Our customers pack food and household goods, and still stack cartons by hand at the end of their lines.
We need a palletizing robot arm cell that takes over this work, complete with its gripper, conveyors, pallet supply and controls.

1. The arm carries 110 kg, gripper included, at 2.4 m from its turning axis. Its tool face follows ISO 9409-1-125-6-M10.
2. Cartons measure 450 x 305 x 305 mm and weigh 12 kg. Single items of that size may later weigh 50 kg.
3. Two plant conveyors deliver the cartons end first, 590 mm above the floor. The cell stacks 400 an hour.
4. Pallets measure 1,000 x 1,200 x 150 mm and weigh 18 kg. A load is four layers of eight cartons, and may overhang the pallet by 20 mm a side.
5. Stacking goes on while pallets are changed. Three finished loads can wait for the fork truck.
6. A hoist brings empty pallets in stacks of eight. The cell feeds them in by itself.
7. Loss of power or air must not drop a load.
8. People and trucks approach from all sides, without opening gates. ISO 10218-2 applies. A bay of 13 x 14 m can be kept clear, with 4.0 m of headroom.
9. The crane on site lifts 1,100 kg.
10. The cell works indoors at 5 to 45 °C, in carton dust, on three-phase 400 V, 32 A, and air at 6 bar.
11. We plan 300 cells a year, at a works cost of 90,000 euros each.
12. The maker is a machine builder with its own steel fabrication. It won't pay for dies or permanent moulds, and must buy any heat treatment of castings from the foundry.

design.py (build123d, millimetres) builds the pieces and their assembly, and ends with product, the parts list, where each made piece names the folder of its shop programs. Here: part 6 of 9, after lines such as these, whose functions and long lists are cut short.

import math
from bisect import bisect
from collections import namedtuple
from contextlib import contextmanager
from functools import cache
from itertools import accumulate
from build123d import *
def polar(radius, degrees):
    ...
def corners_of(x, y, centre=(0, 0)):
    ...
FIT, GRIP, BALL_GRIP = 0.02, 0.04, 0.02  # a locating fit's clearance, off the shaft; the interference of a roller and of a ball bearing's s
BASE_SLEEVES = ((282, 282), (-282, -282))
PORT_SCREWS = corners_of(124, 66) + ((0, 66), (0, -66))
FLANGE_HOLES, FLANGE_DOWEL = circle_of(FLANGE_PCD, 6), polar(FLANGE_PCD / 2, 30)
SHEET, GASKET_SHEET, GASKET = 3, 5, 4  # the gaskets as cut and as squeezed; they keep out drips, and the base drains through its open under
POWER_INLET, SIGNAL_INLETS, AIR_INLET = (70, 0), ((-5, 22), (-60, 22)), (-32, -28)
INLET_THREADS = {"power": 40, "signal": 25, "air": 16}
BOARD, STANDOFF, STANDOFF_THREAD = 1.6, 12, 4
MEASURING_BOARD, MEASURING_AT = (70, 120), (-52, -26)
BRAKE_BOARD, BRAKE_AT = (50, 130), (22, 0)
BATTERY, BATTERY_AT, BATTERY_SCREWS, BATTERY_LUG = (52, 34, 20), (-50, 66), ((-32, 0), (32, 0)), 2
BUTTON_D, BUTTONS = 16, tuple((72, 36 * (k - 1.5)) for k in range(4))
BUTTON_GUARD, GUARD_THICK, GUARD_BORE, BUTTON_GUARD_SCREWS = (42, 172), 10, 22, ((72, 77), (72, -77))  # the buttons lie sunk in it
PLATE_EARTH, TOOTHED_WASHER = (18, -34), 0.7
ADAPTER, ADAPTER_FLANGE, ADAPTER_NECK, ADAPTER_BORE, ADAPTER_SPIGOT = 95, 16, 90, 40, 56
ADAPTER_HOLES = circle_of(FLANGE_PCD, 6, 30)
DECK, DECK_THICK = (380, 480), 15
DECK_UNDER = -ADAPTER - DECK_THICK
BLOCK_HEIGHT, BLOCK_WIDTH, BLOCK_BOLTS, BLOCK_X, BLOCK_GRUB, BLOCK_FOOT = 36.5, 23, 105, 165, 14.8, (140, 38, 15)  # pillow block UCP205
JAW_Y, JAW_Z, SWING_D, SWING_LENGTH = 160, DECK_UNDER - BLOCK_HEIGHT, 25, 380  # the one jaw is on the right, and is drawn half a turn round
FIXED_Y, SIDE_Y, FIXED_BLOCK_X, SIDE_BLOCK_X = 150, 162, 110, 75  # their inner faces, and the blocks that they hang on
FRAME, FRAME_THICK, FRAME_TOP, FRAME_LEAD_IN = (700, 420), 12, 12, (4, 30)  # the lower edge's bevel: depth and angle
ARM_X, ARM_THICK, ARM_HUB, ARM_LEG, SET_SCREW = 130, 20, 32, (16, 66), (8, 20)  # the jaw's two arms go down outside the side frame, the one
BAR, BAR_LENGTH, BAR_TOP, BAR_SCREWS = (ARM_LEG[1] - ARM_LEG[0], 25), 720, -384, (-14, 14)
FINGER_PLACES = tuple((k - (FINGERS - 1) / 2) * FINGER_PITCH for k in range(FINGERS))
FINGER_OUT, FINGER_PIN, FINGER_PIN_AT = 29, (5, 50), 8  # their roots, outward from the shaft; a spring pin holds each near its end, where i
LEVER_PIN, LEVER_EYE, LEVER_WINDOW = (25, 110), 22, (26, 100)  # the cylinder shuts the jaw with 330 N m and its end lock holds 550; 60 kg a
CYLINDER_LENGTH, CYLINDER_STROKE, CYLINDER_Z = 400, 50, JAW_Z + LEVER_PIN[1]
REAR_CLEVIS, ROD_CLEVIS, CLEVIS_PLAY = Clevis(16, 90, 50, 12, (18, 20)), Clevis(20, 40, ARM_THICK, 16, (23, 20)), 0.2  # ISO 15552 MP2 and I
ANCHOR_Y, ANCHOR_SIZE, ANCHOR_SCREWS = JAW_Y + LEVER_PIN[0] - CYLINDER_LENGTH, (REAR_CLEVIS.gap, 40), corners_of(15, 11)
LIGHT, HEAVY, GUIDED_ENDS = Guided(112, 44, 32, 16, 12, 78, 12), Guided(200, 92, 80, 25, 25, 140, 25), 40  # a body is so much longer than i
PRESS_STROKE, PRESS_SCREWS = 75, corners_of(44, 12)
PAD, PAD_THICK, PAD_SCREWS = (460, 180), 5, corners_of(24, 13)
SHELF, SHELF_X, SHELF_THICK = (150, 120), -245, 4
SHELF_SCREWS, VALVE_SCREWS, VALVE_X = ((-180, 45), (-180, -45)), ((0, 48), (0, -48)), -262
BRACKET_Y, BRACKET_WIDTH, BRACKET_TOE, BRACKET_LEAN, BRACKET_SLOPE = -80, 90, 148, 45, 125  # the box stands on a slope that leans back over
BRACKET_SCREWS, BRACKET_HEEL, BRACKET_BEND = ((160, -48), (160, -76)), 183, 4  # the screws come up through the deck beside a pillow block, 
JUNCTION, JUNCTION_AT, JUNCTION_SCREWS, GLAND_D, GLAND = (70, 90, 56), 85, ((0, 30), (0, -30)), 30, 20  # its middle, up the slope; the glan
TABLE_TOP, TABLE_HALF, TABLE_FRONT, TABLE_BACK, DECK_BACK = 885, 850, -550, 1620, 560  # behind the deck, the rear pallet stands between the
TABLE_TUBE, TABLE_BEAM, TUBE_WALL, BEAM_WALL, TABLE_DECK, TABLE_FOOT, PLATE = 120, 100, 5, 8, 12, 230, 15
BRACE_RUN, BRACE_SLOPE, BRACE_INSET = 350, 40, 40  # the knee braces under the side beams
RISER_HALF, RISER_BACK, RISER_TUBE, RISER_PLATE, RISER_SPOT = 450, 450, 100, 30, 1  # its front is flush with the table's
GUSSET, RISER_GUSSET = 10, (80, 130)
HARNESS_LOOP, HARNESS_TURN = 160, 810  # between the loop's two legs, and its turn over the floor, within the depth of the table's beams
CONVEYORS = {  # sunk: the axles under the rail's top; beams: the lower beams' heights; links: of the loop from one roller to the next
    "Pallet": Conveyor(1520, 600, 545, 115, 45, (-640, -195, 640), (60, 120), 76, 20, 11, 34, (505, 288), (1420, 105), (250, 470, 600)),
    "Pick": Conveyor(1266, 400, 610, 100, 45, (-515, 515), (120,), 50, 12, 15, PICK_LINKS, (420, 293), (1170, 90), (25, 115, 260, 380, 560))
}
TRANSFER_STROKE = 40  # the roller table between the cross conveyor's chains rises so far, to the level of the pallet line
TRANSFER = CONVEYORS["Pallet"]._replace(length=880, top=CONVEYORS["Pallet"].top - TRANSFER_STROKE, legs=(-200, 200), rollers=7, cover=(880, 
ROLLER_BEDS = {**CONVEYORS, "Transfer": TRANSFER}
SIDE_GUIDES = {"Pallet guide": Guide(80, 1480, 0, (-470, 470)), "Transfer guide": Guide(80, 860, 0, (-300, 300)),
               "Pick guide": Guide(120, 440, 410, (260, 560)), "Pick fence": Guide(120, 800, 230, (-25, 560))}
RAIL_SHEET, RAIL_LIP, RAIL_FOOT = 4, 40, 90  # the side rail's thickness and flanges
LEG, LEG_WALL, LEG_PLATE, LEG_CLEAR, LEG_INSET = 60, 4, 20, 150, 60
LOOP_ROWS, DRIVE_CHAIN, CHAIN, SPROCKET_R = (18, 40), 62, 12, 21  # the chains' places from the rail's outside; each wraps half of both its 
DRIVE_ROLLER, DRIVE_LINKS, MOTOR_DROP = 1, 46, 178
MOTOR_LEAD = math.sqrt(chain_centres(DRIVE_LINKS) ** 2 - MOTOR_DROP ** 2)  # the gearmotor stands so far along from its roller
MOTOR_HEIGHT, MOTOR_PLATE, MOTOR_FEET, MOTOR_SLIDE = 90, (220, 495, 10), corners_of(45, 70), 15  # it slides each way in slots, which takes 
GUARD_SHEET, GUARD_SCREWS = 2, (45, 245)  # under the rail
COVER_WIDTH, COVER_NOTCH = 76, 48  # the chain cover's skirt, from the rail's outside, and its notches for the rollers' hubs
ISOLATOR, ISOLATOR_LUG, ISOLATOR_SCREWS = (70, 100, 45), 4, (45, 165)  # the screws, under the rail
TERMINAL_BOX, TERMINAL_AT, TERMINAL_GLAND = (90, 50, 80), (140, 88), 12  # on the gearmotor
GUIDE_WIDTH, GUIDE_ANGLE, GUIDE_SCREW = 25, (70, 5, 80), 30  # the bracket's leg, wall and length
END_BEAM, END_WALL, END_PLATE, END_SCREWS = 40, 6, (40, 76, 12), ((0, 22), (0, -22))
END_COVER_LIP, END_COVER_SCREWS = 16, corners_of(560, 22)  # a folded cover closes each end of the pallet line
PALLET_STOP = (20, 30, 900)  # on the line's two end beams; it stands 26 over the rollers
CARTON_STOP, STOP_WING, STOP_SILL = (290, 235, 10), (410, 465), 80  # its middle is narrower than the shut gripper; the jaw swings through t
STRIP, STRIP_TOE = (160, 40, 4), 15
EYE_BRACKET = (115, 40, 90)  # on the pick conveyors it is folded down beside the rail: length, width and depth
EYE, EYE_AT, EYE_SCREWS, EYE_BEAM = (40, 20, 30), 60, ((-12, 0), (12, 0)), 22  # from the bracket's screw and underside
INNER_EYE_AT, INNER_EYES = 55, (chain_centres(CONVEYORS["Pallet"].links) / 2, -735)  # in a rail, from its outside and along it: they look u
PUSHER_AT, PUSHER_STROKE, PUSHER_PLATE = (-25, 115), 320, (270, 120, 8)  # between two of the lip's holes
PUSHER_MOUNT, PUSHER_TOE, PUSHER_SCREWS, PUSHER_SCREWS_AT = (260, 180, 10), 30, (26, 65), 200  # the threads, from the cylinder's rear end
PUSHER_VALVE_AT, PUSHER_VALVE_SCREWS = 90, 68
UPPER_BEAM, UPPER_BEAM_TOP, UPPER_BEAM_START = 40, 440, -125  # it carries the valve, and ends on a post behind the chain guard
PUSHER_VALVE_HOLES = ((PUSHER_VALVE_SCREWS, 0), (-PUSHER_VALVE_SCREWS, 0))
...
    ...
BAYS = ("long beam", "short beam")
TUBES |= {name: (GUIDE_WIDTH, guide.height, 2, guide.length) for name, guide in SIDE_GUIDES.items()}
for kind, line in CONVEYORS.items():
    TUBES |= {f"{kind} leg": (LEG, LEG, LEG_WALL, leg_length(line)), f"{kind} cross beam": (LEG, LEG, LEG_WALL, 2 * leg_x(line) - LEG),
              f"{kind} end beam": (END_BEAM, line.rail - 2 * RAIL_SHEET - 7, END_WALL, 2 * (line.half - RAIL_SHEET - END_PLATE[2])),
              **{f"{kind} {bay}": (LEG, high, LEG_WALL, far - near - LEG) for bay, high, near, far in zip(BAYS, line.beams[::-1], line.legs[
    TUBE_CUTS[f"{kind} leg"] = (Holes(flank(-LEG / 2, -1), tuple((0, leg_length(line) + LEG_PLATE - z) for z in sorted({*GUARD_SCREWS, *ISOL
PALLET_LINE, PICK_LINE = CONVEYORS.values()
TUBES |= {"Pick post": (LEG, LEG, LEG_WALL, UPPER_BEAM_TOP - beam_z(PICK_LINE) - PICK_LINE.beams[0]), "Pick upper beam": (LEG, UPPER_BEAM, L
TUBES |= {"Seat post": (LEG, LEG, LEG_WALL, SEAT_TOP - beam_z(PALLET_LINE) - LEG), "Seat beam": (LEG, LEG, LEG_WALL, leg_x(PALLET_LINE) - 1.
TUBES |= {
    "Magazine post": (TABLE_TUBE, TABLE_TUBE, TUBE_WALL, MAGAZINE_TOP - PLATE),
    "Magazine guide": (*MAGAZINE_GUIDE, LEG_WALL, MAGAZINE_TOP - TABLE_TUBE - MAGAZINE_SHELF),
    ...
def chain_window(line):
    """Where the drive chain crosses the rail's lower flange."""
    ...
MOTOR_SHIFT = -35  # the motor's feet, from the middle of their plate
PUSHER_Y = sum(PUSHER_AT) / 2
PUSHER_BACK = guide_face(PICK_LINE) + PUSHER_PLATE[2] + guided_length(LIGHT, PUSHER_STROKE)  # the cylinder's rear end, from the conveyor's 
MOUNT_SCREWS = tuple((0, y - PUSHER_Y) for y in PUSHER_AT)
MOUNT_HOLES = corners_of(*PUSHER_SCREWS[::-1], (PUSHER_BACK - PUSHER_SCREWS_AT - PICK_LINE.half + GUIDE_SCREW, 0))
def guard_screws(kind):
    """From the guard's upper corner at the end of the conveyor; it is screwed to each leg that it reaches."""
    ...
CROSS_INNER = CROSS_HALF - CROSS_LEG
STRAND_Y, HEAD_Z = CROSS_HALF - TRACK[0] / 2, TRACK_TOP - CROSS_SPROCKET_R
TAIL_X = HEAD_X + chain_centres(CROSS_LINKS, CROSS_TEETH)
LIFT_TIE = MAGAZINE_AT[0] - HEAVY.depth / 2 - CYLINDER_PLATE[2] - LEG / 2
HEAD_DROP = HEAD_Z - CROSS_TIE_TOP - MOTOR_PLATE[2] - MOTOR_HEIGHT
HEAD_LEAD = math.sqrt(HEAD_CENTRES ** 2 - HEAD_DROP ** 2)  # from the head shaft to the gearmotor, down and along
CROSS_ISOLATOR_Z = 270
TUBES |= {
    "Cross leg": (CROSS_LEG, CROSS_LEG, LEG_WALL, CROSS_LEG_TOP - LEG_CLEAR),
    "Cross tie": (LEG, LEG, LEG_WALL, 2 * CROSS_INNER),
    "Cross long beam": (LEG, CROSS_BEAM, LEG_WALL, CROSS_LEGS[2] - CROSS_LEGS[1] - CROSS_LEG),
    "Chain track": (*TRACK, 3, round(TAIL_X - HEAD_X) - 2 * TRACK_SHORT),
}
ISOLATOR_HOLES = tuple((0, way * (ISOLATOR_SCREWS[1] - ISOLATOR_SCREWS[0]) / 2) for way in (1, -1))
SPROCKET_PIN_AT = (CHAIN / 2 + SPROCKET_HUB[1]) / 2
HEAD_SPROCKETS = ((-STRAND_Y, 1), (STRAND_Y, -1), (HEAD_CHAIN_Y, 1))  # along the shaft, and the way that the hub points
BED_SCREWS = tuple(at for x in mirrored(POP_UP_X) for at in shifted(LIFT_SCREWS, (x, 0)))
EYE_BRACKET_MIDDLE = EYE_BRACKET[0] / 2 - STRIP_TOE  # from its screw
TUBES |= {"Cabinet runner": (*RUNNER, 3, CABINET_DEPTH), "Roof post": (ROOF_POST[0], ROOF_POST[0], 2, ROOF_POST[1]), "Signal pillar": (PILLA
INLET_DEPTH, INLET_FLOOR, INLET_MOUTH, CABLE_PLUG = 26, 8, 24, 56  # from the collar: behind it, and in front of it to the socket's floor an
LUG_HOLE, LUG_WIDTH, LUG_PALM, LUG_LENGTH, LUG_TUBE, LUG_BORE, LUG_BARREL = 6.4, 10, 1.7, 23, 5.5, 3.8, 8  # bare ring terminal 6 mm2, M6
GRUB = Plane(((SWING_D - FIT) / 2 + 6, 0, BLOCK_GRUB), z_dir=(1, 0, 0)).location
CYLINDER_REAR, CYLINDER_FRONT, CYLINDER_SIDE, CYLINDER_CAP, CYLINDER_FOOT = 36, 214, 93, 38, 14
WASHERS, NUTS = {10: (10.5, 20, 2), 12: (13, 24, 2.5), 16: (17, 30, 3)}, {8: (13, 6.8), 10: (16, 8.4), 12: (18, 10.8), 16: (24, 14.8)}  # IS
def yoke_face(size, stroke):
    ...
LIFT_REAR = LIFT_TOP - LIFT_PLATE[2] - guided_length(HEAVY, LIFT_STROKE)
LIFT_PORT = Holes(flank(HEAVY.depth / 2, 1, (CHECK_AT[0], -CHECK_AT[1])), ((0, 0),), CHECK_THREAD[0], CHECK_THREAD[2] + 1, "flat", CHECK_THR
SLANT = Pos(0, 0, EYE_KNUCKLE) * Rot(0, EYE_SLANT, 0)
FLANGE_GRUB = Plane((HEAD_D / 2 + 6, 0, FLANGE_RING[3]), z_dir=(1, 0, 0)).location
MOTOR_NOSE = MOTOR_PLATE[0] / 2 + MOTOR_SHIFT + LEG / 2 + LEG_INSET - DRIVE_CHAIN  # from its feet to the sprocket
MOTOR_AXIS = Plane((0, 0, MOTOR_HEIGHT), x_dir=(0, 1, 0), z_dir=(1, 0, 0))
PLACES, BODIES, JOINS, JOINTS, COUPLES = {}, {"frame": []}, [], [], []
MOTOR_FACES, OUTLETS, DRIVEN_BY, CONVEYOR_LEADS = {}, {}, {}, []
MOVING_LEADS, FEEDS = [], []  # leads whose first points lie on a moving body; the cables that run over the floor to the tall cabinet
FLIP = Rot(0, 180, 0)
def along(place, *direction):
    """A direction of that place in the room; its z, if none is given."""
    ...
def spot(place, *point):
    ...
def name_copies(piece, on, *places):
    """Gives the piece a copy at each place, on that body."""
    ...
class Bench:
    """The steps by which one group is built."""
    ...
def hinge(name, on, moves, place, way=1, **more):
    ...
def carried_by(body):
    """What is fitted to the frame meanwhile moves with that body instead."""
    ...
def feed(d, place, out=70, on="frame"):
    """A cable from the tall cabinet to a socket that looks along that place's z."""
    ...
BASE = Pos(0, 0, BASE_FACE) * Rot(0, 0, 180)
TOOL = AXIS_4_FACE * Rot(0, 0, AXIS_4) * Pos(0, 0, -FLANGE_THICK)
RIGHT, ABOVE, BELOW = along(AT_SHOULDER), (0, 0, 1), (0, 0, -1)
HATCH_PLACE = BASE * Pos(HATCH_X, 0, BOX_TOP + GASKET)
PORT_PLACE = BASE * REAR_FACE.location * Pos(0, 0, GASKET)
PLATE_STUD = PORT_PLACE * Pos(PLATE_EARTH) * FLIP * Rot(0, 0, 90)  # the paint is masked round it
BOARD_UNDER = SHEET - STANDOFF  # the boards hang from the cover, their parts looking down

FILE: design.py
def build_electrics(arm):
    cover, plate, outside = Bench("board cover"), Bench("connector plate"), Pos(0, 0, SHEET)
    sheet = cover.put("Board cover", "frame", HATCH_PLACE)
    cover.put("Standoff", "frame", *[HATCH_PLACE * Pos(*at, BOARD_UNDER) for at in STANDOFFS], travel=15, join=(sheet, "press"))
    cover.put("Brake button", "frame", *[HATCH_PLACE * outside * Pos(at) for at in BUTTONS], travel=35)
    cover.put("Lock nut M16", "frame", *[HATCH_PLACE * Pos(at) * FLIP for at in BUTTONS], travel=35)
    cover.put("Button guard", "frame", HATCH_PLACE * outside, travel=10)
    cover.screws(4, 12, "frame", HATCH_PLACE * level(0, -1).location, BUTTON_GUARD_SCREWS)
    cover.put("Battery", "frame", HATCH_PLACE * Pos(*BATTERY_AT, BOARD_UNDER), way=(0, 0, -1), travel=15)
    cover.screws(3, 5, "frame", HATCH_PLACE * level(BOARD_UNDER - BATTERY_LUG, -1, BATTERY_AT).location, BATTERY_SCREWS)
    for piece, size, at in (("Measuring board", MEASURING_BOARD, MEASURING_AT), ("Brake board", BRAKE_BOARD, BRAKE_AT)):
        place = HATCH_PLACE * Pos(*at, BOARD_UNDER) * FLIP
        cover.put(piece, "frame", place, travel=10)
        cover.screws(3, 5, "frame", place * Pos(0, 0, BOARD), board_holes(size))
    plate.put("Connector plate", "frame", PORT_PLACE)
    for kind, spots in (("power", [POWER_INLET]), ("signal", SIGNAL_INLETS), ("air", [AIR_INLET])):
        plate.put(f"{kind.capitalize()} inlet", "frame", *[PORT_PLACE * outside * Pos(at) for at in spots], travel=30)
        plate.put(f"Lock nut M{INLET_THREADS[kind]}", "frame", *[PORT_PLACE * Pos(at) * FLIP for at in spots], travel=30)
    plate.screws(6, 16, "frame", PORT_PLACE * outside, [PLATE_EARTH])
    for piece, z in (("Toothed washer", 0), ("Earth terminal", TOOTHED_WASHER), ("Nut M6", TOOTHED_WASHER + LUG_PALM)):
        plate.put(piece, "frame", PLATE_STUD * Pos(0, 0, z), travel=20)
    for gasket, group, place, holes in (("Cover gasket", cover, HATCH_PLACE, HATCH_HOLES), ("Connector gasket", plate, PORT_PLACE, PORT_SCREWS)):
        arm.put(gasket, "frame", place * Pos(0, 0, -(GASKET + GASKET_SHEET) / 2), travel=10)
        arm.take(group, along(place), 45)
        arm.screws(6, 20, "frame", place * outside, holes)
    for kind, spots in (("power", [POWER_INLET]), ("signal", SIGNAL_INLETS)):
        arm.put(f"{kind.capitalize()} cable plug", "frame", *[PORT_PLACE * outside * Pos(at) for at in spots], travel=INLET_MOUTH)


JAW = TOOL * Rot(0, 0, 180)
CYLINDER = JAW * Plane((ARM_X, ANCHOR_Y, CYLINDER_Z), x_dir=(-1, 0, 0), z_dir=(0, 1, 0)).location
PRESS, VALVE_PLACE = TOOL * Pos(0, 0, DECK_UNDER), TOOL * Pos(VALVE_X, 0, SHELF_THICK - ADAPTER)
JUNCTION_PLACE = TOOL * Pos(0, 0, -ADAPTER) * BRACKET_FACE.location * Pos(-JUNCTION_AT, 0)


def fit_clevis_pin(hand, end, clevis, on, y):
    """From outside, with washer and nut tight against its shoulder."""
    inside, m = JAW * Pos(ARM_X - clevis.width / 2, y, CYLINDER_Z) * Rot(0, 90, 0), clevis.thread
    hand.put(f"{end} clevis pin", on, inside, travel=clevis.width + 25)
    for piece, under in ((f"Washer M{m}", 0), (f"Nut M{m}", WASHERS[m][2])):
        hand.put(piece, on, inside * level(-under, -1).location, travel=25)


def build_jaw(hand):
    """The shaft with its arms and bearings comes up from below, with the lever through the deck."""
    jaw, pivot, lying = Bench("jaw"), JAW * Pos(0, JAW_Y, JAW_Z), Rot(0, 90, 0)
    jaw.put("Swing shaft", "jaw", pivot * lying)
    for way, piece in ((-1, "Swing arm"), (1, "Jaw lever")):
        arm, place = pivot * Pos(way * ARM_X - ARM_THICK / 2, 0) * Plane.YZ.location, pivot * Pos(way * BLOCK_X, 0) * Rot(0, way * 90, 0) * Rot(0, 0, 90 - way * 90)
        name = jaw.put(piece, "jaw", arm, way=(0, 0, way), travel=90)
        jaw.put("Set screw", "jaw", arm * ARM_SET_SCREW.offset((SWING_D - FIT) / 2 + SET_SCREW[1] - ARM_HUB).location, travel=25)
        inner = name_copies("Pillow block ring", "jaw", place)
        jaw.step(inner + name_copies("Pillow block", "gripper", JAW * Pos(way * BLOCK_X, JAW_Y, DECK_UNDER) * Rot(0, 0, 90) * FLIP), along(pivot, way, 0, 0), 60)
        jaw.put("Grub screw", "jaw", place * GRUB, travel=30)
    jaw.put("Lever bush", "jaw", arm * Pos(LEVER_PIN), travel=25, join=(name, "press"))
    hand.take(jaw, BELOW, 180)
    feet, spots = TOOL * level(DECK_UNDER - BLOCK_FOOT[2], -1).location, [(x, -y) for x, y in BLOCK_SCREWS]
    hand.put("Washer M10", "gripper", *[feet * Pos(at) for at in spots], travel=5)
    hand.screws(10, 30, "gripper", feet * Pos(0, 0, WASHERS[10][2]), spots)
    DRIVEN_BY["jaw"] = name_copies("Jaw cylinder", "cylinder", CYLINDER) + name_copies("Jaw piston", "piston", CYLINDER)
    hand.step(DRIVEN_BY["jaw"], ABOVE, 100)
    fit_clevis_pin(hand, "Rear", REAR_CLEVIS, "cylinder", ANCHOR_Y)
    fit_clevis_pin(hand, "Rod", ROD_CLEVIS, "piston", JAW_Y + LEVER_PIN[0])
    hinge("swing", "gripper", "jaw", pivot * lying)
    hinge("cylinder", "gripper", "cylinder", CYLINDER * lying)
    JOINTS.append({"name": "jaw", "type": "slide", "on": "cylinder", "moves": "piston", "at": spot(CYLINDER, 0, 0, CYLINDER_FRONT), "axis": along(CYLINDER, 0, 0, -1), "range": [0, CYLINDER_STROKE]})


def fit_frames(cell):
    """The side frame goes on with its blocks, the fixed frame on to its own, and the comb under the arms last."""
    side, comb, upright = Bench("side frame"), Bench("comb"), Plane.XZ.location * FLIP
    frame, fixed = JAW * Pos(0, SIDE_Y, JAW_Z) * upright, TOOL * Pos(0, FIXED_Y, JAW_Z) * upright
    side.put("Side frame", "gripper", frame)
    side.put("Frame block", "gripper", *[TOOL * Pos(*at, JAW_Z) for at in SIDE_BLOCKS], way=(0, -1, 0), travel=10)
    side.screws(8, 25, "gripper", frame * FLIP, frame_screws(SIDE_BLOCK_X))
    cell.take(side, BELOW, FRAME[1] + 60)
    cell.screws(8, 30, "gripper", TOOL * Pos(0, 0, -ADAPTER), SIDE_SCREWS)
    cell.put("Fixed frame", "gripper", fixed, travel=10)
    cell.screws(8, 25, "gripper", fixed * Pos(0, 0, FRAME_THICK), frame_screws(FIXED_BLOCK_X))
    bar = JAW * Pos(0, JAW_Y + sum(ARM_LEG) / 2, JAW_Z + BAR_TOP)
    name = comb.put("Finger bar", "jaw", bar)
    comb.put("Finger", "jaw", *[bar * Pos(x, FINGER_SEAT) for x in FINGER_PLACES], way=(0, 0, -1), travel=BAR[1] + 5)
    comb.put("Spring pin", "jaw", *[bar * flank(-BAR[0] / 2, 1, (x, -FINGER_PIN_AT)).location for x in FINGER_PLACES], travel=BAR[0] + 5, join=(name, "press"))
    cell.take(comb, BELOW, 30)
    cell.screws(10, 50, "jaw", bar * level(-BAR[1], -1).location, BAR_HOLES)


def build_gripper(cell):
    hand = Bench("gripper")
    deck = TOOL * Pos(0, 0, DECK_UNDER)
    hand.put("Gripper deck", "gripper", deck)
    DRIVEN_BY["hold-down"] = name_copies("Hold-down cylinder", "gripper", PRESS) + name_copies("Hold-down yoke", "hold-down", PRESS)
    hand.step(DRIVEN_BY["hold-down"], BELOW, 10)
    hand.screws(6, 20, "gripper", deck * Pos(0, 0, DECK_THICK - 6.5), PRESS_SCREWS)
    top, shelf, anchor = deck * Pos(0, 0, DECK_THICK), Bench("valves"), Bench("anchor")
    hand.put("Frame block", "gripper", *[TOOL * Pos(*at, JAW_Z) for at in FIXED_BLOCKS], way=(0, 0, -1), travel=10)
    hand.screws(8, 30, "gripper", top, FIXED_SCREWS)
    shelf.put("Valve shelf", "gripper", top)
    shelf.put("Valve block", "gripper", VALVE_PLACE, travel=10)
    shelf.screws(6, 12, "gripper", top * level(0, -1, (VALVE_X, 0)).location, VALVE_SCREWS)
    hand.take(shelf, ABOVE, 20)
    hand.screws(6, 16, "gripper", top * Pos(0, 0, SHELF_THICK), SHELF_SCREWS)
    name = anchor.put("Cylinder anchor", "gripper", JAW * Pos(ARM_X, ANCHOR_Y, -ADAPTER))
    for way in (1, -1):
        anchor.put("Anchor bush", "gripper", JAW * Pos(ARM_X + way * (ANCHOR_SIZE[0] / 2 - REAR_CLEVIS.bush[1]), ANCHOR_Y, CYLINDER_Z) * Rot(0, 90 * way, 0), travel=25, join=(name, "press"))
    hand.take(anchor, ABOVE, 10)
    hand.screws(8, 30, "gripper", JAW * level(DECK_UNDER, -1, (ARM_X, ANCHOR_Y)).location, ANCHOR_SCREWS)
    build_jaw(hand)
    junction = Bench("junction box")
    name = junction.put("Box bracket", "gripper", top)
    junction.put("Clinch nut", "gripper", *[top * Pos(*at, SHEET) for at in BRACKET_SCREWS], travel=5, before=along(top, -BRACKET_SLOPE, 0, 0), join=(name, "press"))
    junction.put("Junction box", "gripper", JUNCTION_PLACE, travel=10)
    junction.screws(6, 12, "gripper", JUNCTION_PLACE * level(-SHEET, -1).location, JUNCTION_SCREWS)
    hand.take(junction, ABOVE, 10)
    hand.screws(6, 25, "gripper", deck * level(0, -1).location, [(x, -y) for x, y in BRACKET_SCREWS])
    cell.put("Flange dowel", "gripper", TOOL * Pos(*FLANGE_DOWEL, -10), way=(0, 0, -1), travel=15, join=("Tool flange-1", "press"))
    cell.put("Adapter", "gripper", TOOL, way=(0, 0, -1), travel=15)
    cell.screws(10, 35, "gripper", TOOL * level(-ADAPTER_FLANGE, -1).location, FLANGE_HOLES)
    cell.take(hand, BELOW, 150)
    cell.screws(10, 30, "gripper", TOOL * level(DECK_UNDER, -1).location, ADAPTER_HOLES)
    pad, under = Bench("hold-down pad"), PRESS * yoke_face(LIGHT, PRESS_STROKE).location
    sheet = pad.put("Hold-down plate", "hold-down", under)
    pad.put("Hold-down pad", "hold-down", under * Pos(0, 0, PAD_THICK), travel=10, join=(sheet, "glue"))
    cell.take(pad, BELOW, 10)
    cell.put("Button screw", "hold-down", *[under * Pos(*at, PAD_THICK) for at in PAD_SCREWS], travel=20)
    fit_frames(cell)
    JOINTS.append({"name": "hold-down", "type": "slide", "on": "gripper", "moves": "hold-down", "at": spot(PRESS), "axis": BELOW, "range": [0, PRESS_STROKE]})


def weld(bench, piece, place, *others, way=ABOVE, travel=20):
    """MAG fillet welds to the other copies."""
    name = name_copies(piece, "frame", place)
    bench.step(name, way, travel)
    JOINS.extend([name[0], other, "weld"] for other in others)
    return name[0]


def beam_from(start, direction):
    """A tube's place: it lies along the direction, with its height upright."""
    return Plane(start, x_dir=Vector(0, 0, 1).cross(Vector(direction)), z_dir=direction).location


def gusset_at(corner, direction):
    """A gusset's place: it reaches along the direction from the corner under a beam."""
    return Plane(corner, x_dir=direction, z_dir=Vector(direction).cross(Vector(0, 0, 1))).offset(-GUSSET / 2).location


def weld_table():
    """Upside down on its deck. The far side has no front brace, as the empty pallets come in there"""
    table, x, z = Bench("table"), TABLE_HALF - TABLE_TUBE / 2, TABLE_UNDER - TABLE_BEAM / 2
    deck, sides, front, feet = weld(table, "Table deck", Pos(0, 0, TABLE_UNDER)), [], [], []
    for side in (-1, 1):
        ends = [(side * x, TABLE_FRONT + TABLE_TUBE / 2), (side * x, TABLE_BACK - TABLE_TUBE / 2)]
        tops = deck, weld(table, "Deck strip", Pos(side * x, 0, TABLE_UNDER), deck, way=BELOW)
        legs = [weld(table, "Table leg", Pos(*at, PLATE), top, way=BELOW) for at, top in zip(ends, tops)]
        sides.append(weld(table, "Table side", beam_from((side * x, TABLE_FRONT + TABLE_TUBE, z), (0, 1, 0)), *tops, *legs, way=BELOW, travel=TABLE_BEAM))
        front.append(legs[0])
        feet += zip(legs, ends)
        for leg, (_, y), way in zip(legs, ends, (1, -1)):
            if side < 0 or way < 0:
                run_y, rise = polar(1, BRACE_SLOPE)
                start = (side * (TABLE_HALF - BRACE_INSET), y + way * TABLE_TUBE / 2, TABLE_UNDER - TABLE_BEAM - BRACE_RUN * rise / run_y)
                weld(table, "Table brace", Plane(start, x_dir=(0, -way * rise, run_y), z_dir=(0, way * run_y, rise)).location, sides[-1], leg, way=(0, way * rise, -run_y))
    for y, ends in ((TABLE_FRONT + TABLE_TUBE / 2, front), (RISER_BACK - RISER_TUBE / 2, sides)):
        weld(table, "Table beam", beam_from((TABLE_TUBE - TABLE_HALF, y, z), (1, 0, 0)), deck, *ends, way=BELOW, travel=TABLE_BEAM)
    for leg, at in feet:
        weld(table, "Table foot", Pos(at), leg, way=BELOW)
    return table, deck


def weld_riser():
    """Upside down on its plate, with gussets under the rear beam."""
    riser, z = Bench("riser"), RISER_UNDER - RISER_TUBE / 2
    corners = corners_of(RISER_LEG, (RISER_BACK - TABLE_FRONT - RISER_TUBE) / 2, (0, (RISER_BACK + TABLE_FRONT) / 2))
    plate = weld(riser, "Riser plate", Pos(0, 0, RISER_UNDER) * Rot(0, 0, 180))
    legs = [weld(riser, "Riser leg", Pos(*at, TABLE_TOP), plate, way=BELOW) for at in corners]
    for k, (a, b) in enumerate(zip(corners, [*corners[1:], corners[0]])):
        a, b = Vector(*a, z), Vector(*b, z)
        way, ends = (b - a).normalized(), (legs[k], legs[(k + 1) % 4])
        beam = weld(riser, ("Riser beam", "Riser side")[k % 2], beam_from(a + way * RISER_TUBE / 2, way), plate, *ends, way=BELOW, travel=RISER_TUBE)
        for leg, end, inward in zip(ends * (k == 0), (a, b), (way, -way)):
            weld(riser, "Riser gusset", gusset_at(end + inward * RISER_TUBE / 2 - (0, 0, RISER_TUBE / 2), inward), beam, leg, way=BELOW)
    return riser, legs


def build_stand(cell):
    """The riser's legs are welded to the deck over the table's two cross beams, and the whole is lowered over the cross conveyor."""
    stand, (table, deck), (riser, legs) = Bench("stand"), weld_table(), weld_riser()
    stand.take(table, ABOVE, 0)
    stand.take(riser, ABOVE, 30)
    JOINS.extend([leg, deck, "weld"] for leg in legs)
    cell.take(stand, ABOVE, TABLE_TOP)
    for piece, (x, y) in zip(("Guide sleeve", "Relieved guide pin"), BASE_SLEEVES):
        cell.put(piece, "frame", BASE * Pos(x, y) * Rot(0, 0, math.degrees(math.atan2(y, x))), travel=20, join=("Riser plate-1", "press"))
    cell.put("Riser liner", "frame", Pos(HARNESS_LOOP / 2, 0, RISER_UNDER), travel=RISER_PLATE + 5, join=("Riser plate-1", "glue"))


LYING = Rot(0, 90, 0)  # turns z along x


def weld_conveyor_frame(kind, place, drive, seat):
    """Returns the frame and the place of the gearmotor's feet."""
    line, frame = CONVEYORS[kind], Bench(f"frame {len(PLACES.get('Motor plate', ())) + 1}")
    x, low, up, across = leg_x(line), beam_z(line), along(place), along(place, 1, 0, 0)
    ends, beams, cross = {}, {}, []
    for side in (-1, 1):
        for k, y in enumerate(line.legs):
            upright = place * Pos(side * x, y, LEG_CLEAR) * Rot(0, 0, 90 * side)
            if k:
                bay = place * beam_from((side * x, line.legs[k - 1] + LEG / 2, low + line.beams[k - 1] / 2), (0, 1, 0))
                beams[side, k] = weld(frame, f"{kind} {BAYS[len(line.legs) - 1 - k]}", bay, ends[side, k - 1], way=up, travel=130)
            leg = ends[side, k] = weld(frame, f"{kind} leg", upright, *[beams[side, k]] if k else [], *cross[k:k + 1] * (side > 0), way=up, travel=200)
            weld(frame, "Leg plate", upright * Pos(0, 0, leg_length(line)), leg, way=up)
            weld(frame, "Leg plate", upright * Pos(0, 0, -LEG_PLATE), leg, way=BELOW)
            if side < 0:
                cross.append(weld(frame, f"{kind} cross beam", place * beam_from((LEG / 2 - x, y, low + LEG / 2), (1, 0, 0)), leg, way=across))
    plate = place * Pos(drive * (x - LEG / 2 - MOTOR_PLATE[0] / 2), motor_y(line), low + LEG) * Rot(0, 0, 90 + 90 * drive)
    weld(frame, "Motor plate", plate, cross[0], cross[1] if line is PALLET_LINE else beams[drive, 1], way=up)
    if line is PICK_LINE:
        post = weld(frame, "Pick post", place * Pos(-x, UPPER_BEAM_START - LEG / 2, low + line.beams[0]), beams[-1, 1], way=up)
        weld(frame, "Pick upper beam", place * beam_from((-x, UPPER_BEAM_START, UPPER_BEAM_TOP - UPPER_BEAM / 2), (0, 1, 0)), post, ends[-1, 1], way=up, travel=130)
    if seat:
        post = weld(frame, "Seat post", place * Pos(SEAT_X + LEG / 2, line.legs[0], low + LEG), cross[0], way=up)
        weld(frame, "Seat beam", place * beam_from((SEAT_X + LEG, line.legs[0], SEAT_TOP - LEG / 2), (1, 0, 0)), post, ends[1, 0], way=up, travel=130)
    return frame, plate * Pos(MOTOR_SHIFT, 0, MOTOR_PLATE[2])


def lip_screws(line, section, side):
    """The holes in use on one rail's lip."""
    guide = SIDE_GUIDES[section.guides[side]].screws if side in section.guides else mirrored(line.lip_holes[1]) * (side == section.drive)
    return [*guide, *(section.eyes + PUSHER_AT * (line is PICK_LINE)) * (side < 0)]


def lip_top(line, section, side):
    return line.top + GUARD_SHEET * (side == section.drive)


def inner_eyes(line, place, section):
    """Their places on the lower flange of the rail that has no chains."""
    return [place * Pos(section.drive * (INNER_EYE_AT - line.half), y, line.top - line.rail + RAIL_SHEET) * Rot(0, 0, 90 + 90 * section.drive) for y in section.inner]


def fit_side_rail(bench, kind, place, section, side):
    """Its nuts are pressed in first."""
    line, group = ROLLER_BEDS[kind], Bench(f"{bench.name} rail {side:+}")
    at = place * Plane((side * line.half, 0, line.top - line.rail), x_dir=(0, -side, 0), z_dir=(-side, 0, 0)).location
    nuts = [place * level(line.top - RAIL_SHEET, -1, (side * (line.half - GUIDE_SCREW), y)).location for y in lip_screws(line, section, side)]
    eyes = inner_eyes(line, place, section) * (side != section.drive)
    rail = (group if nuts or eyes else bench).put(f"{kind} side rail", "frame", at, way=(0, 0, -1), travel=RAIL_FOOT + 10)
    if nuts:
        group.put("Clinch nut", "frame", *nuts, travel=5, before=along(place, -side * RAIL_FOOT, 0, -5), join=(rail, "press"))
    for eye in eyes:
        group.put("Slanted photo-eye", "frame", eye, way=(-1, 0, 0), travel=RAIL_FOOT)
        group.screws(4, 8, "frame", eye * level(-RAIL_SHEET, -1).location, EYE_SCREWS)
    if nuts or eyes:
        bench.take(group, along(place, side, 0, 0), RAIL_FOOT + 10)
    bench.screws(16, 20, "frame", place * Pos(0, 0, line.top - line.rail + RAIL_SHEET), [(side * leg_x(line), y) for y in line.legs])


def fit_guide(bench, line, place, section, side):
    piece, guide, top = section.guides[side], Bench(f"{bench.name} guide {side:+}"), lip_top(line, section, side)
    height, length, middle, screws = SIDE_GUIDES[piece]
    bar = weld(guide, piece, place * beam_from((side * (guide_face(line) + GUIDE_WIDTH / 2), middle - length / 2, top + height / 2), (0, 1, 0)) * Rot(0, 0, 90 + 90 * side))
    bracket = "Pick guide bracket" if line is PICK_LINE else "Guide bracket"
    for y in screws:
        weld(guide, bracket, place * Plane((side * (line.half - GUIDE_ANGLE[0]), y, top), x_dir=(side, 0, 0), z_dir=(0, -side, 0)).location, bar, way=along(place, side, 0, 0))
    bench.take(guide, ABOVE, 20)
    bench.screws(6, 16, "frame", place * Pos(0, 0, top + GUIDE_ANGLE[1]), [(side * (line.half - GUIDE_SCREW), y) for y in screws])


def fit_cover(bench, kind, place, section):
    """It closes the chains toward the rollers."""
    line, side = ROLLER_BEDS[kind], section.drive
    skirt = Plane((side * (line.half - COVER_WIDTH), 0, line.top), x_dir=(0, side, 0), z_dir=(side, 0, 0))
    bench.put(f"{kind} chain cover", "frame", place * skirt.location, way=(0, 1, 0), travel=line.rail)
    if side not in section.guides:
        bench.screws(6, 12, "frame", place * Pos(0, 0, line.top + GUARD_SHEET), [(side * (line.half - GUIDE_SCREW), y) for y in mirrored(line.lip_holes[1])])


def fit_guard(bench, kind, place, section):
    """It closes the drive's side under the rail."""
    line, side = CONVEYORS[kind], section.drive
    face = place * Plane((side * (leg_x(line) + LEG / 2) + GUARD_SHEET * (side > 0), line.legs[0] - LEG / 2, line.top - line.rail - 2), x_dir=(0, -1, 0), z_dir=(-1, 0, 0)).location
    bench.put(f"{kind} chain guard", "frame", face, way=(0, 0, -side))
    heads = level(GUARD_SHEET) if side < 0 else level(0, -1)
    bench.screws(4, 8, "frame", face * heads.location, [(x, -side * y) for x, y in guard_screws(kind)])

def fit_end(bench, kind, place, stop):
    """A beam with a stop is screwed between the rails' webs."""
    line, end = CONVEYORS[kind], Bench(f"{bench.name} end")
    y, under, (_, height, _, length) = (END_BEAM - line.length) / 2, line.top - line.rail, TUBES[f"{kind} end beam"]
    beam = weld(end, f"{kind} end beam", place * beam_from((-length / 2, y, under + RAIL_SHEET + height / 2), (1, 0, 0)))
    plates = [place * beam_from((side * length / 2, y, under + line.rail / 2), (side, 0, 0)) for side in (1, -1)]
    for plate in plates:
        weld(end, "End plate", plate, beam, way=along(plate))
    if line is PALLET_LINE:
        weld(end, stop, place * beam_from((-PALLET_STOP[2] / 2, y, under + RAIL_SHEET + height + PALLET_STOP[1] / 2), (1, 0, 0)), beam)
    else:
        weld(end, stop, place * Pos(guide_face(line) - CARTON[1] / 2, y + END_BEAM / 2 + CARTON_STOP[2], under + 2 * RAIL_SHEET) * Plane.XZ.location, beam)
    bench.take(end, along(place, 0, -1, 0), END_BEAM + 30)
    for plate in plates:
        bench.screws(10, 16, "frame", plate * Pos(0, 0, END_PLATE[2] + RAIL_SHEET), END_SCREWS)
    if line is PALLET_LINE:
        cover = place * flank(-line.length / 2, -1, (0, under + line.rail / 2)).location
        bench.put("End cover", "frame", cover, travel=10)
        bench.screws(6, 12, "frame", cover * Pos(0, 0, GUARD_SHEET), END_COVER_SCREWS)


def screw_isolator(bench, face):
    bench.put("Motor isolator", "frame", face)
    bench.screws(4, 8, "frame", face * Pos(0, 0, ISOLATOR_LUG), ISOLATOR_HOLES)
    feed(10, face * Pos(-ISOLATOR[0] / 2 - 18, 0, ISOLATOR[2] / 2) * Rot(0, -90, 0))


def screw_valve(bench, piece, place):
    """Returns the place of its supply plug."""
    bench.put(piece, "frame", place, travel=10)
    bench.screws(4, 8, "frame", place * Pos(0, 0, ISOLATOR_LUG), PUSHER_VALVE_HOLES)
    return place * Pos(-46, 0, 62)


def fit_isolator(bench, line, place, feet, drive):
    """On the side away from the chains, with its lead to the terminal box. Returns the middle of its back."""
    box = (place.inverse() * feet * Pos(TERMINAL_AT[0] + TERMINAL_BOX[0] / 2 + TERMINAL_GLAND, TERMINAL_AT[1] + TERMINAL_GLAND, MOTOR_HEIGHT)).position
    y, z = line.legs[-2], line.top - line.rail - sum(ISOLATOR_SCREWS) / 2
    face = Plane((-drive * (leg_x(line) + LEG / 2), y, z), x_dir=(0, box.Y - y, 0), z_dir=(-drive, 0, 0))
    screw_isolator(bench, place * face.location)
    gland = face.from_local_coords((ISOLATOR[0] / 2 + 12, 0, ISOLATOR[2] / 2))
    CONVEYOR_LEADS.append((8, place, [gland, (gland.X, box.Y, z), box - (drive * 60, 0, 0), box]))
    return face.origin


def fit_pusher(bench, name, place, valve):
    """A guided cylinder on the near rail, with a tube from each end to its valve."""
    line, group = PICK_LINE, Bench(name)
    mount = place * Pos(GUIDE_SCREW - line.half, PUSHER_Y, line.top + GUARD_SHEET) * Rot(0, 0, 180)
    z = line.top + GUARD_SHEET + PUSHER_MOUNT[2] + LIGHT.depth / 2
    cylinder = place * beam_from((-PUSHER_BACK, PUSHER_Y, z), (-1, 0, 0))
    group.put("Pusher mount", "frame", mount)
    DRIVEN_BY[name] = name_copies("Pusher cylinder", "frame", cylinder) + name_copies("Pusher yoke", name, cylinder)
    group.step(DRIVEN_BY[name], ABOVE, 10)
    group.screws(6, 20, "frame", mount * level(0, -1).location, MOUNT_HOLES)
    face = cylinder * yoke_face(LIGHT, PUSHER_STROKE).location
    group.put("Pusher plate", name, face, travel=10)
    group.put("Button screw", name, *[face * Pos(*at, PUSHER_PLATE[2] - 4) for at in PAD_SCREWS], travel=20)
    bench.take(group, ABOVE, 40)
    bench.screws(6, 20, "frame", mount * Pos(0, 0, PUSHER_MOUNT[2]), MOUNT_SCREWS)
    slide(name, cylinder, [0, PUSHER_STROKE])
    top = z + LIGHT.depth / 2
    for start, x, y, way in ((20 - PUSHER_BACK, -line.half - 85, -80, 1), (-line.half - 30, -line.half - 70, -66, -1)):
        port, high = seen_from(place, valve, -12 * way, 0, 60), top + 45 + 5 * way
        CONVEYOR_LEADS.append((6, place, [(start, PUSHER_Y, top), (start, PUSHER_Y, high), (x, PUSHER_Y - 50, high), (x, y, high), (x, y, port[2] + 20 * way), (x, port[1] - 40, port[2] + 20 * way), (x, *port[1:]), port]))


def eye_plug(place, axis):
    """Where an eye's lead begins, and where it may first bend."""
    return [seen_from(place, axis, EYE[0] / 2 + out, 0, 0) for out in (4, 18)]


def fit_eye(cell, name, line, place, section, y):
    """It looks across the rollers, or up at a pallet's deck. Returns the corners of its lead, out over the bracket's end."""
    x, top, eye = GUIDE_SCREW - line.half, lip_top(line, section, -1), Bench(name)
    strip = place * Pos(x, y, top) * Rot(0, 0, 180)
    foot = strip * Pos(EYE_AT, 0, STRIP[2])
    if line is PICK_LINE:
        eye.put("Eye bracket", "frame", strip * level(STRIP[2], -1, (EYE_BRACKET_MIDDLE, 0)).location)
    else:
        eye.put("Sensor strip", "frame", strip)
    eye.put("Photo-eye" if line is PICK_LINE else "Slanted photo-eye", "frame", foot, travel=10)
    eye.screws(4, 8, "frame", strip * level(0, -1, (EYE_AT, 0)).location, EYE_SCREWS)
    cell.take(eye, ABOVE, 10)
    cell.screws(6, 16, "frame", place * Pos(0, 0, top + STRIP[2]), [(x, y)])
    plug, bend = eye_plug(place, foot * (Pos(0, 0, EYE_BEAM - STRIP[2]) if line is PICK_LINE else SLANT))
    return [plug, *[bend] * (line is not PICK_LINE), (x + STRIP_TOE - (EYE_BRACKET if line is PICK_LINE else STRIP)[0] - 10, y, bend[2])]


def fit_eyes(cell, name, line, place, section, box):
    """Their leads run under the rail to the box."""
    top, under, lane = lip_top(line, section, -1), line.top - line.rail, -line.half - 10
    for k, y in enumerate(section.eyes):
        lead, z, end = fit_eye(cell, f"{name} eye {k + 1}", line, place, section, y), under - 12 - 5 * k, box(k, y)
        tip = lead[-1][0]
        if line is PICK_LINE:
            lead += [(tip, y, z), (tip, end[1], z), (tip, *end[1:]), end]
        else:
            over = [(lane, line.legs[1] + 100, z), (end[0], line.legs[1] + 100, z)] * (end[0] > 0)
            lead += [(tip, y, top - 25), (lane, y, top - 25), (lane, y, z), *over, (*end[:2], z), end]
        CONVEYOR_LEADS.append((4, place, lead))


def fit_rollers(bench, name, line, kind, place, drive, driven):
    """They are slid into the first rail; driven is the number and the piece of the one that is turned. Returns their bodies and their tubes."""
    bodies, tubes = [f"{name} roller {k + 1}" for k in range(line.rollers)], []
    for k, (body, y) in enumerate(zip(bodies, roller_places(line))):
        at, piece = place * Pos(0, y, axle_z(line)) * Rot(0, -90 * drive, 0), driven[1] if k == driven[0] else f"{kind} roller"
        tubes += name_copies(piece, body, at)
        bench.step(name_copies(f"{piece} axle", "frame", at) + tubes[-1:], along(place, 1, 0, 0), RAIL_FOOT + 20)
        hinge(body, name if line is TRANSFER else "frame", body, at)
    return bodies, tubes


def chain_rollers(line, kind, place, drive, driven, bodies, tubes):
    """A short loop joins each roller to the next, outward from the one that is turned."""
    rollers = roller_places(line)
    loops = name_copies(f"{kind} chain", "frame", *[place * Pos(drive * (line.half - LOOP_ROWS[k % 2]), (a + b) / 2, axle_z(line)) * Plane.YZ.location for k, (a, b) in enumerate(zip(rollers, rollers[1:]))])
    for k, loop in enumerate(loops):
        led, leading = (k, k + 1) if k < driven else (k + 1, k)
        COUPLES.append({"follows": bodies[led], "drive": bodies[leading], "between": [tubes[led], tubes[leading]], "belt": loop})
    return loops


def fit_gearmotor(bench, name, feet):
    """Returns its shaft."""
    shaft = name_copies("Gearmotor shaft", name, feet)
    bench.step(name_copies("Gearmotor", "frame", feet) + shaft, ABOVE, 200)
    bench.screws(10, 40, "frame", feet * Pos(0, 0, 15), MOTOR_FEET)
    for piece, under in (("Washer M10", 0), ("Nut M10", 2)):
        bench.put(piece, "frame", *[feet * level(-MOTOR_PLATE[2] - under, -1, at).location for at in MOTOR_FEET], travel=20)
    hinge(name, "frame", name, feet * MOTOR_AXIS.location)
    return shaft[0]


def build_conveyor(cell, name, kind, place, section):
    """The gearmotor's chain turns one roller."""
    line, bench, drive = CONVEYORS[kind], Bench(name), section.drive
    frame, feet = weld_conveyor_frame(kind, place, drive, section is FRONT_LINE[0])
    bench.take(frame, ABOVE, 0)
    bench.put("Levelling foot", "frame", *[place * Pos(x, y) for x in mirrored(leg_x(line)) for y in line.legs], way=(0, 0, -1), travel=40)
    shaft = fit_gearmotor(bench, name, feet)
    if line is PICK_LINE:
        valve = place * beam_from((-leg_x(line) - LEG / 2, PUSHER_VALVE_AT, UPPER_BEAM_TOP - UPPER_BEAM / 2), (-1, 0, 0))
        plug = screw_valve(bench, "Pusher valve", valve)
    fit_side_rail(bench, kind, place, section, -1)
    bodies, tubes = fit_rollers(bench, name, line, kind, place, drive, (DRIVE_ROLLER, f"{kind} drive roller"))
    fit_side_rail(bench, kind, place, section, 1)
    slope = Plane((drive * (line.half - DRIVE_CHAIN), motor_y(line) - MOTOR_LEAD / 2, axle_z(line) - MOTOR_DROP / 2), x_dir=(0, MOTOR_LEAD, -MOTOR_DROP), z_dir=(1, 0, 0))
    chain = name_copies("Drive chain", "frame", place * slope.location)
    COUPLES.append({"follows": bodies[DRIVE_ROLLER], "drive": name, "between": [tubes[DRIVE_ROLLER], shaft], "belt": chain[0]})
    bench.steps.append({"put": chain + chain_rollers(line, kind, place, drive, DRIVE_ROLLER, bodies, tubes), "in_place": "threaded"})
    if section.end:
        fit_end(bench, kind, place, section.end)
    fit_cover(bench, kind, place, section)
    fit_guard(bench, kind, place, section)
    for side in section.guides:
        fit_guide(bench, line, place, section, side)
    back = fit_isolator(bench, line, place, feet, drive)
    if line is PICK_LINE:
        fit_pusher(bench, name.replace("pick conveyor", "pusher"), place, valve)
        (x, y, z), port = seen_from(place, plug), (back.X + 25, back.Y + 22, back.Z + ISOLATOR[1] / 2)
        CONVEYOR_LEADS.append((6, place, [(x, y, z), (x - 25, y, z), (x - 25, y, z - 48), (port[0], y, z - 48), (port[0], y, port[2] + 30), (*port[:2], port[2] + 30), port]))
    cell.take(bench, ABOVE, 20)
    ports = (lambda k, y: seen_from(place, valve, 56 - 8 * k, 0, 44)) if line is PICK_LINE else lambda k, y: (back.X - drive * 25, back.Y + math.copysign(22, y - back.Y), back.Z + ISOLATOR[1] / 2)
    fit_eyes(cell, name, line, place, section, ports)
    for eye in inner_eyes(line, place, section):  # its lead runs along the rail, and leaves by the window that no chain uses
        _, (x, _, high) = route = eye_plug(place, eye * SLANT)
        window, port = (drive * (DRIVE_CHAIN - line.half), chain_window(line)), (back.X - drive * 38, back.Y, back.Z + ISOLATOR[1] / 2)
        route += [(x, window[1], high), (*window, high), (*window, port[2] + 20), (port[0], window[1], port[2] + 20), (*port[:2], port[2] + 20), port]
        CONVEYOR_LEADS.append((4, place, route))


def weld_cross_frame(place):
    """Legs, ties and beams go on to the near side plates, and the far ones close them. Returns the frame, the gearmotor's feet and the lift's plate."""
    frame, (_, thick), z = Bench("cross frame"), CROSS_SIDE, CROSS_TIE_TOP - LEG / 2
    places, legs, beams = (*CROSS_LEGS, LIFT_TIE), {}, {}

    def side_plates(side, *others):
        y, way = side * CROSS_HALF + thick * (side > 0), (0, side, 0)
        head = weld(frame, "Head plate", place * flank(y, -1, (HEAD_X, HEAD_Z)).location, *others[:3], way=way)
        tail = weld(frame, "Tail plate", place * flank(y, -1, (TAIL_X, HEAD_Z)).location, head, *others[2:], way=way)
        weld(frame, "Chain track", place * beam_from((HEAD_X + TRACK_SHORT, side * STRAND_Y, TRACK_TOP - TRACK[1] / 2), (1, 0, 0)), head, tail, travel=TRACK[1] + 10)
        return head, tail

    def leg(side, k, *others):
        upright = place * Pos(places[k], side * (CROSS_HALF - CROSS_LEG / 2), LEG_CLEAR) * Rot(0, 0, 90 - 90 * side)
        legs[side, k] = weld(frame, "Cross leg", upright, *others, way=(0, 1, 0))
        weld(frame, "Cross leg cap", upright * Pos(0, 0, TUBES["Cross leg"][3]), legs[side, k], way=(0, 1, 0))
        weld(frame, "Cross leg plate", upright * Pos(0, 0, -LEG_PLATE), legs[side, k], way=BELOW)

    def long_beam(side, *others):
        at = beam_from((CROSS_LEGS[1] + CROSS_LEG / 2, side * (CROSS_INNER + LEG / 2), CROSS_BEAM_TOP - CROSS_BEAM / 2), (1, 0, 0))
        return weld(frame, "Cross long beam", place * at, legs[side, 1], legs[side, 2], *others, way=(0, 1, 0), travel=CROSS_LEG)

    def tie(x, other):
        return weld(frame, "Cross tie", place * beam_from((x, -CROSS_INNER, z), (0, 1, 0)), other, way=(0, 1, 0))

    near = side_plates(-1)
    for k in range(4):
        leg(-1, k, *near[k // 3:k // 2 + 1])
    beams[-1] = long_beam(-1)
    ties, bearers = [tie(x, legs[-1, k]) for k, x in enumerate(places)], [tie(x, beams[-1]) for x in mirrored(POP_UP_X)]
    for k in range(4):
        leg(1, k, ties[k])
    long_beam(1, *bearers)
    side_plates(1, *(legs[1, k] for k in range(4)))
    for x, bearer in zip(mirrored(POP_UP_X), bearers):
        weld(frame, "Pop-up seat", place * Pos(x, 0, CROSS_TIE_TOP), bearer)
    for x in (-BRIDGE_X, BRIDGE_X + BRIDGE[2]):
        weld(frame, "Bridge arm", place * Plane((x, -CROSS_HALF - thick, CROSS_TOP), x_dir=(0, -1, 0), z_dir=(-1, 0, 0)).location, near[0], way=(0, -1, 0))
    feet = place * Pos(HEAD_X + HEAD_LEAD, HEAD_CHAIN_Y + MOTOR_NOSE, CROSS_TIE_TOP + MOTOR_PLATE[2]) * Rot(0, 0, 90)
    weld(frame, "Motor plate", feet * Pos(-MOTOR_SHIFT, 0, -MOTOR_PLATE[2]), *ties[:2])
    lift_plate = place * Plane((LIFT_TIE + LEG / 2, 0, CROSS_TIE_TOP - LEG), x_dir=(0, 1, 0), z_dir=(1, 0, 0)).location
    weld(frame, "Cylinder plate", lift_plate, ties[3], way=(1, 0, 0))
    return frame, feet, lift_plate


def fit_cross_chains(bench, place, motor):
    """The gearmotor turns the head shaft, which pulls both chains round their own tail sprockets."""
    head, axis, outside = Bench("head shaft"), place * flank(0, 1, (HEAD_X, HEAD_Z)).location, CROSS_HALF + CROSS_SIDE[1]
    shaft, sprockets = head.put("Head shaft", "head shaft", axis), {}
    for y, way in sorted(HEAD_SPROCKETS, key=lambda at: abs(at[0])):
        at = axis * Pos(0, 0, y) * Rot(0, 90 - 90 * way, 0)
        sprockets[y] = head.put("Head sprocket", "head shaft", at, way=(0, 0, -1), travel=HEAD_LENGTH / 2 - abs(y) + SPROCKET_HUB[1] + 5)
        head.put("Spring pin", "head shaft", at * flank(-FINGER_PIN[1] / 2, 1, (0, SPROCKET_PIN_AT)).location, travel=FINGER_PIN[1] + 5, join=(shaft, "press"))
    bench.take(head, ABOVE, 120)
    hinge("head shaft", "frame", "head shaft", axis)
    chains = name_copies("Head chain", "frame", place * Plane((HEAD_X, HEAD_CHAIN_Y, HEAD_Z), x_dir=(HEAD_LEAD, 0, -HEAD_DROP), z_dir=(0, 1, 0)).location)
    COUPLES.append({"follows": "head shaft", "drive": "cross conveyor", "between": [sprockets[HEAD_CHAIN_Y], motor], "belt": chains[0]})
    for k, side in enumerate((-1, 1), 1):
        face, name = place * flank(side * outside, side, (HEAD_X, HEAD_Z)).location, f"tail sprocket {k}"
        bench.step(name_copies("Flange bearing", "frame", face) + name_copies("Flange bearing ring", "head shaft", face * Rot(0, 0, -90 * side)), along(face), 50)
        bench.put("Washer M12", "frame", *(face * Pos(*at, FLANGE_BEARING[2]) for at in FLANGE_BOLTS), travel=10)
        bench.screws(12, 25, "frame", face * Pos(0, 0, FLANGE_BEARING[2] + WASHERS[12][2]), FLANGE_BOLTS)
        bench.put("Grub screw", "head shaft", face * Rot(0, 0, -90 * side) * FLANGE_GRUB, travel=30)
        seat, slot = (place * flank(side * y, way, (TAIL_X, HEAD_Z)).location for y, way in ((CROSS_HALF, -side), (outside, side)))
        wheel = name_copies("Tail sprocket", name, seat)
        bench.step(name_copies("Tail axle", "frame", seat) + wheel, along(seat), 20)
        bench.put("Washer M12", "frame", slot, travel=10)
        bench.screws(12, 35, "frame", slot * Pos(0, 0, WASHERS[12][2]), [(0, 0)])
        hinge(name, "frame", name, seat, -side)
        chains += name_copies("Cross chain", "frame", place * flank(side * STRAND_Y, 1, ((HEAD_X + TAIL_X) / 2, HEAD_Z)).location)
        COUPLES.append({"follows": name, "drive": "head shaft", "between": [wheel[0], sprockets[side * STRAND_Y]], "belt": chains[-1]})
    bench.steps.append({"put": chains, "in_place": "threaded"})


def fit_transfer(bench, place, box):
    """Two cylinders lift the roller table between the chains, and its motor roller sends the pallet to the front or the rear. The eye's lead ends on the box."""
    line, section, middle, low = TRANSFER, TRANSFER_SECTION, TRANSFER.rollers // 2, CROSS_TIE_TOP + POP_UP_SEAT[2]
    valve = place * beam_from((0, CROSS_INNER + LEG, CROSS_BEAM_TOP - CROSS_BEAM / 2), (0, 1, 0))
    feed(6, screw_valve(bench, "Dispenser valve", valve), 40)
    for x in mirrored(POP_UP_X):
        cylinder = place * Plane((x, 0, low), x_dir=(-1, 0, 0), z_dir=BELOW).location
        DRIVEN_BY["transfer"] = name_copies("Pop-up cylinder", "frame", cylinder) + name_copies("Pop-up yoke", "transfer", cylinder)
        bench.step(DRIVEN_BY["transfer"], ABOVE, 10)
        bench.screws(8, 25, "frame", place * level(CROSS_TIE_TOP, -1, (x, 0)).location, POP_UP_SCREWS)
        for way in (1, -1):
            (u, y, z), high = seen_from(place, valve, 12 * way, 0, 60), low + 50 + 15 * way
            CONVEYOR_LEADS.append((6, place, [(u, y, z), (u, y + 30, z), (u, y + 30, high), (u, 110, high), (x, 110, high), (x, HEAVY.depth / 2, high)]))
    slide("transfer", cylinder, [0, TRANSFER_STROKE])
    with carried_by("transfer"):
        under = line.top - line.rail
        bench.put("Transfer bed", "frame", place * Pos(0, 0, under - TRANSFER_BED[2]), travel=10)
        bench.screws(6, 25, "frame", place * Pos(0, 0, under), BED_SCREWS)
        fit_side_rail(bench, "Transfer", place, section, -1)
        bodies, tubes = fit_rollers(bench, "transfer", line, "Pallet", place, section.drive, (middle, "Motor roller"))
        fit_side_rail(bench, "Transfer", place, section, 1)
        bench.steps.append({"put": chain_rollers(line, "Pallet", place, section.drive, middle, bodies, tubes), "in_place": "threaded"})
        fit_cover(bench, "Transfer", place, section)
        fit_guide(bench, line, place, section, -1)
        lead = fit_eye(bench, "transfer eye", line, place, section, section.eyes[0])
    feed(7, place * Pos(line.half + 8, 0, axle_z(line)) * LYING, 35, "transfer")
    (tip, y, _), between, z = lead[-1], sum(CROSS_LEGS[:2]) / 2, box[2] + 30
    MOVING_LEADS.append((4, "transfer", 4, place, [*lead, (tip, y, z), (between, y, z), (between, box[1], z), (*box[:2], z), box]))


def build_cross_conveyor(cell):
    """With the roller table, the bridge to the front line, and the magazine's lift."""
    bench, place = Bench("cross conveyor"), Pos(0, CROSS_Y)
    frame, feet, lift_plate = weld_cross_frame(place)
    bench.take(frame, ABOVE, 0)
    bench.put("Levelling foot", "frame", *[place * Pos(x, y) for x in (*CROSS_LEGS, LIFT_TIE) for y in mirrored(CROSS_HALF - CROSS_LEG / 2)], way=(0, 0, -1), travel=40)
    fit_cross_chains(bench, place, fit_gearmotor(bench, "cross conveyor", feet))
    face = place * flank(CROSS_HALF, 1, (CROSS_LEGS[0], CROSS_ISOLATOR_Z)).location
    screw_isolator(bench, face)
    (x, y, z), box = seen_from(place, face, ISOLATOR[0] / 2 + 12, 0, ISOLATOR[2] / 2), seen_from(place, feet, TERMINAL_AT[0] + TERMINAL_BOX[0] / 2 + TERMINAL_GLAND, TERMINAL_AT[1] + TERMINAL_GLAND, MOTOR_HEIGHT)
    CONVEYOR_LEADS.append((8, place, [(x, y, z), (box[0] + 20, y, z), (box[0] + 20, y - 60, z + 30), (box[0], box[1] + 100, box[2]), box]))
    fit_transfer(bench, place, seen_from(place, face, 22, -ISOLATOR[1] / 2, 25))
    for k, y in enumerate(BRIDGE_ROLLERS, 1):
        name, at = f"bridge roller {k}", place * Pos(0, -CROSS_HALF - CROSS_SIDE[1] - y, axle_z(PALLET_LINE) + (PALLET_LINE.roller - BRIDGE_ROLLER) / 2) * LYING
        bench.step(name_copies("Bridge axle", "frame", at) + name_copies("Bridge roller", name, at), ABOVE, BRIDGE_ROLLER)
        for way in (1, -1):
            bench.screws(8, 20, "frame", at * level(way * (BRIDGE_X + BRIDGE[2]), way).location, [(0, 0)])
        hinge(name, "frame", name, at)
    middle = Pos(MAGAZINE_AT) * Rot(0, 0, -90)
    lift = middle * Plane((0, 0, LIFT_REAR), x_dir=(-1, 0, 0), z_dir=BELOW).location
    DRIVEN_BY["lift"] = name_copies("Lift cylinder", "frame", lift) + name_copies("Lift yoke", "lift", lift)
    bench.step(DRIVEN_BY["lift"], ABOVE, LIFT_TOP)
    bench.screws(10, 30, "frame", lift_plate * FLIP, CYLINDER_PLATE_SCREWS)
    bench.put("Check valve", "frame", lift * LIFT_PORT.plane.location, travel=20)
    bench.put("Lift plate", "lift", middle * Pos(0, 0, LIFT_TOP - LIFT_PLATE[2]), travel=10)
    bench.screws(6, 16, "lift", middle * Pos(0, 0, LIFT_TOP - LIFT_SUNK), LIFT_SCREWS)
    slide("lift", lift, [0, LIFT_STROKE])
    cell.take(bench, ABOVE, 0)
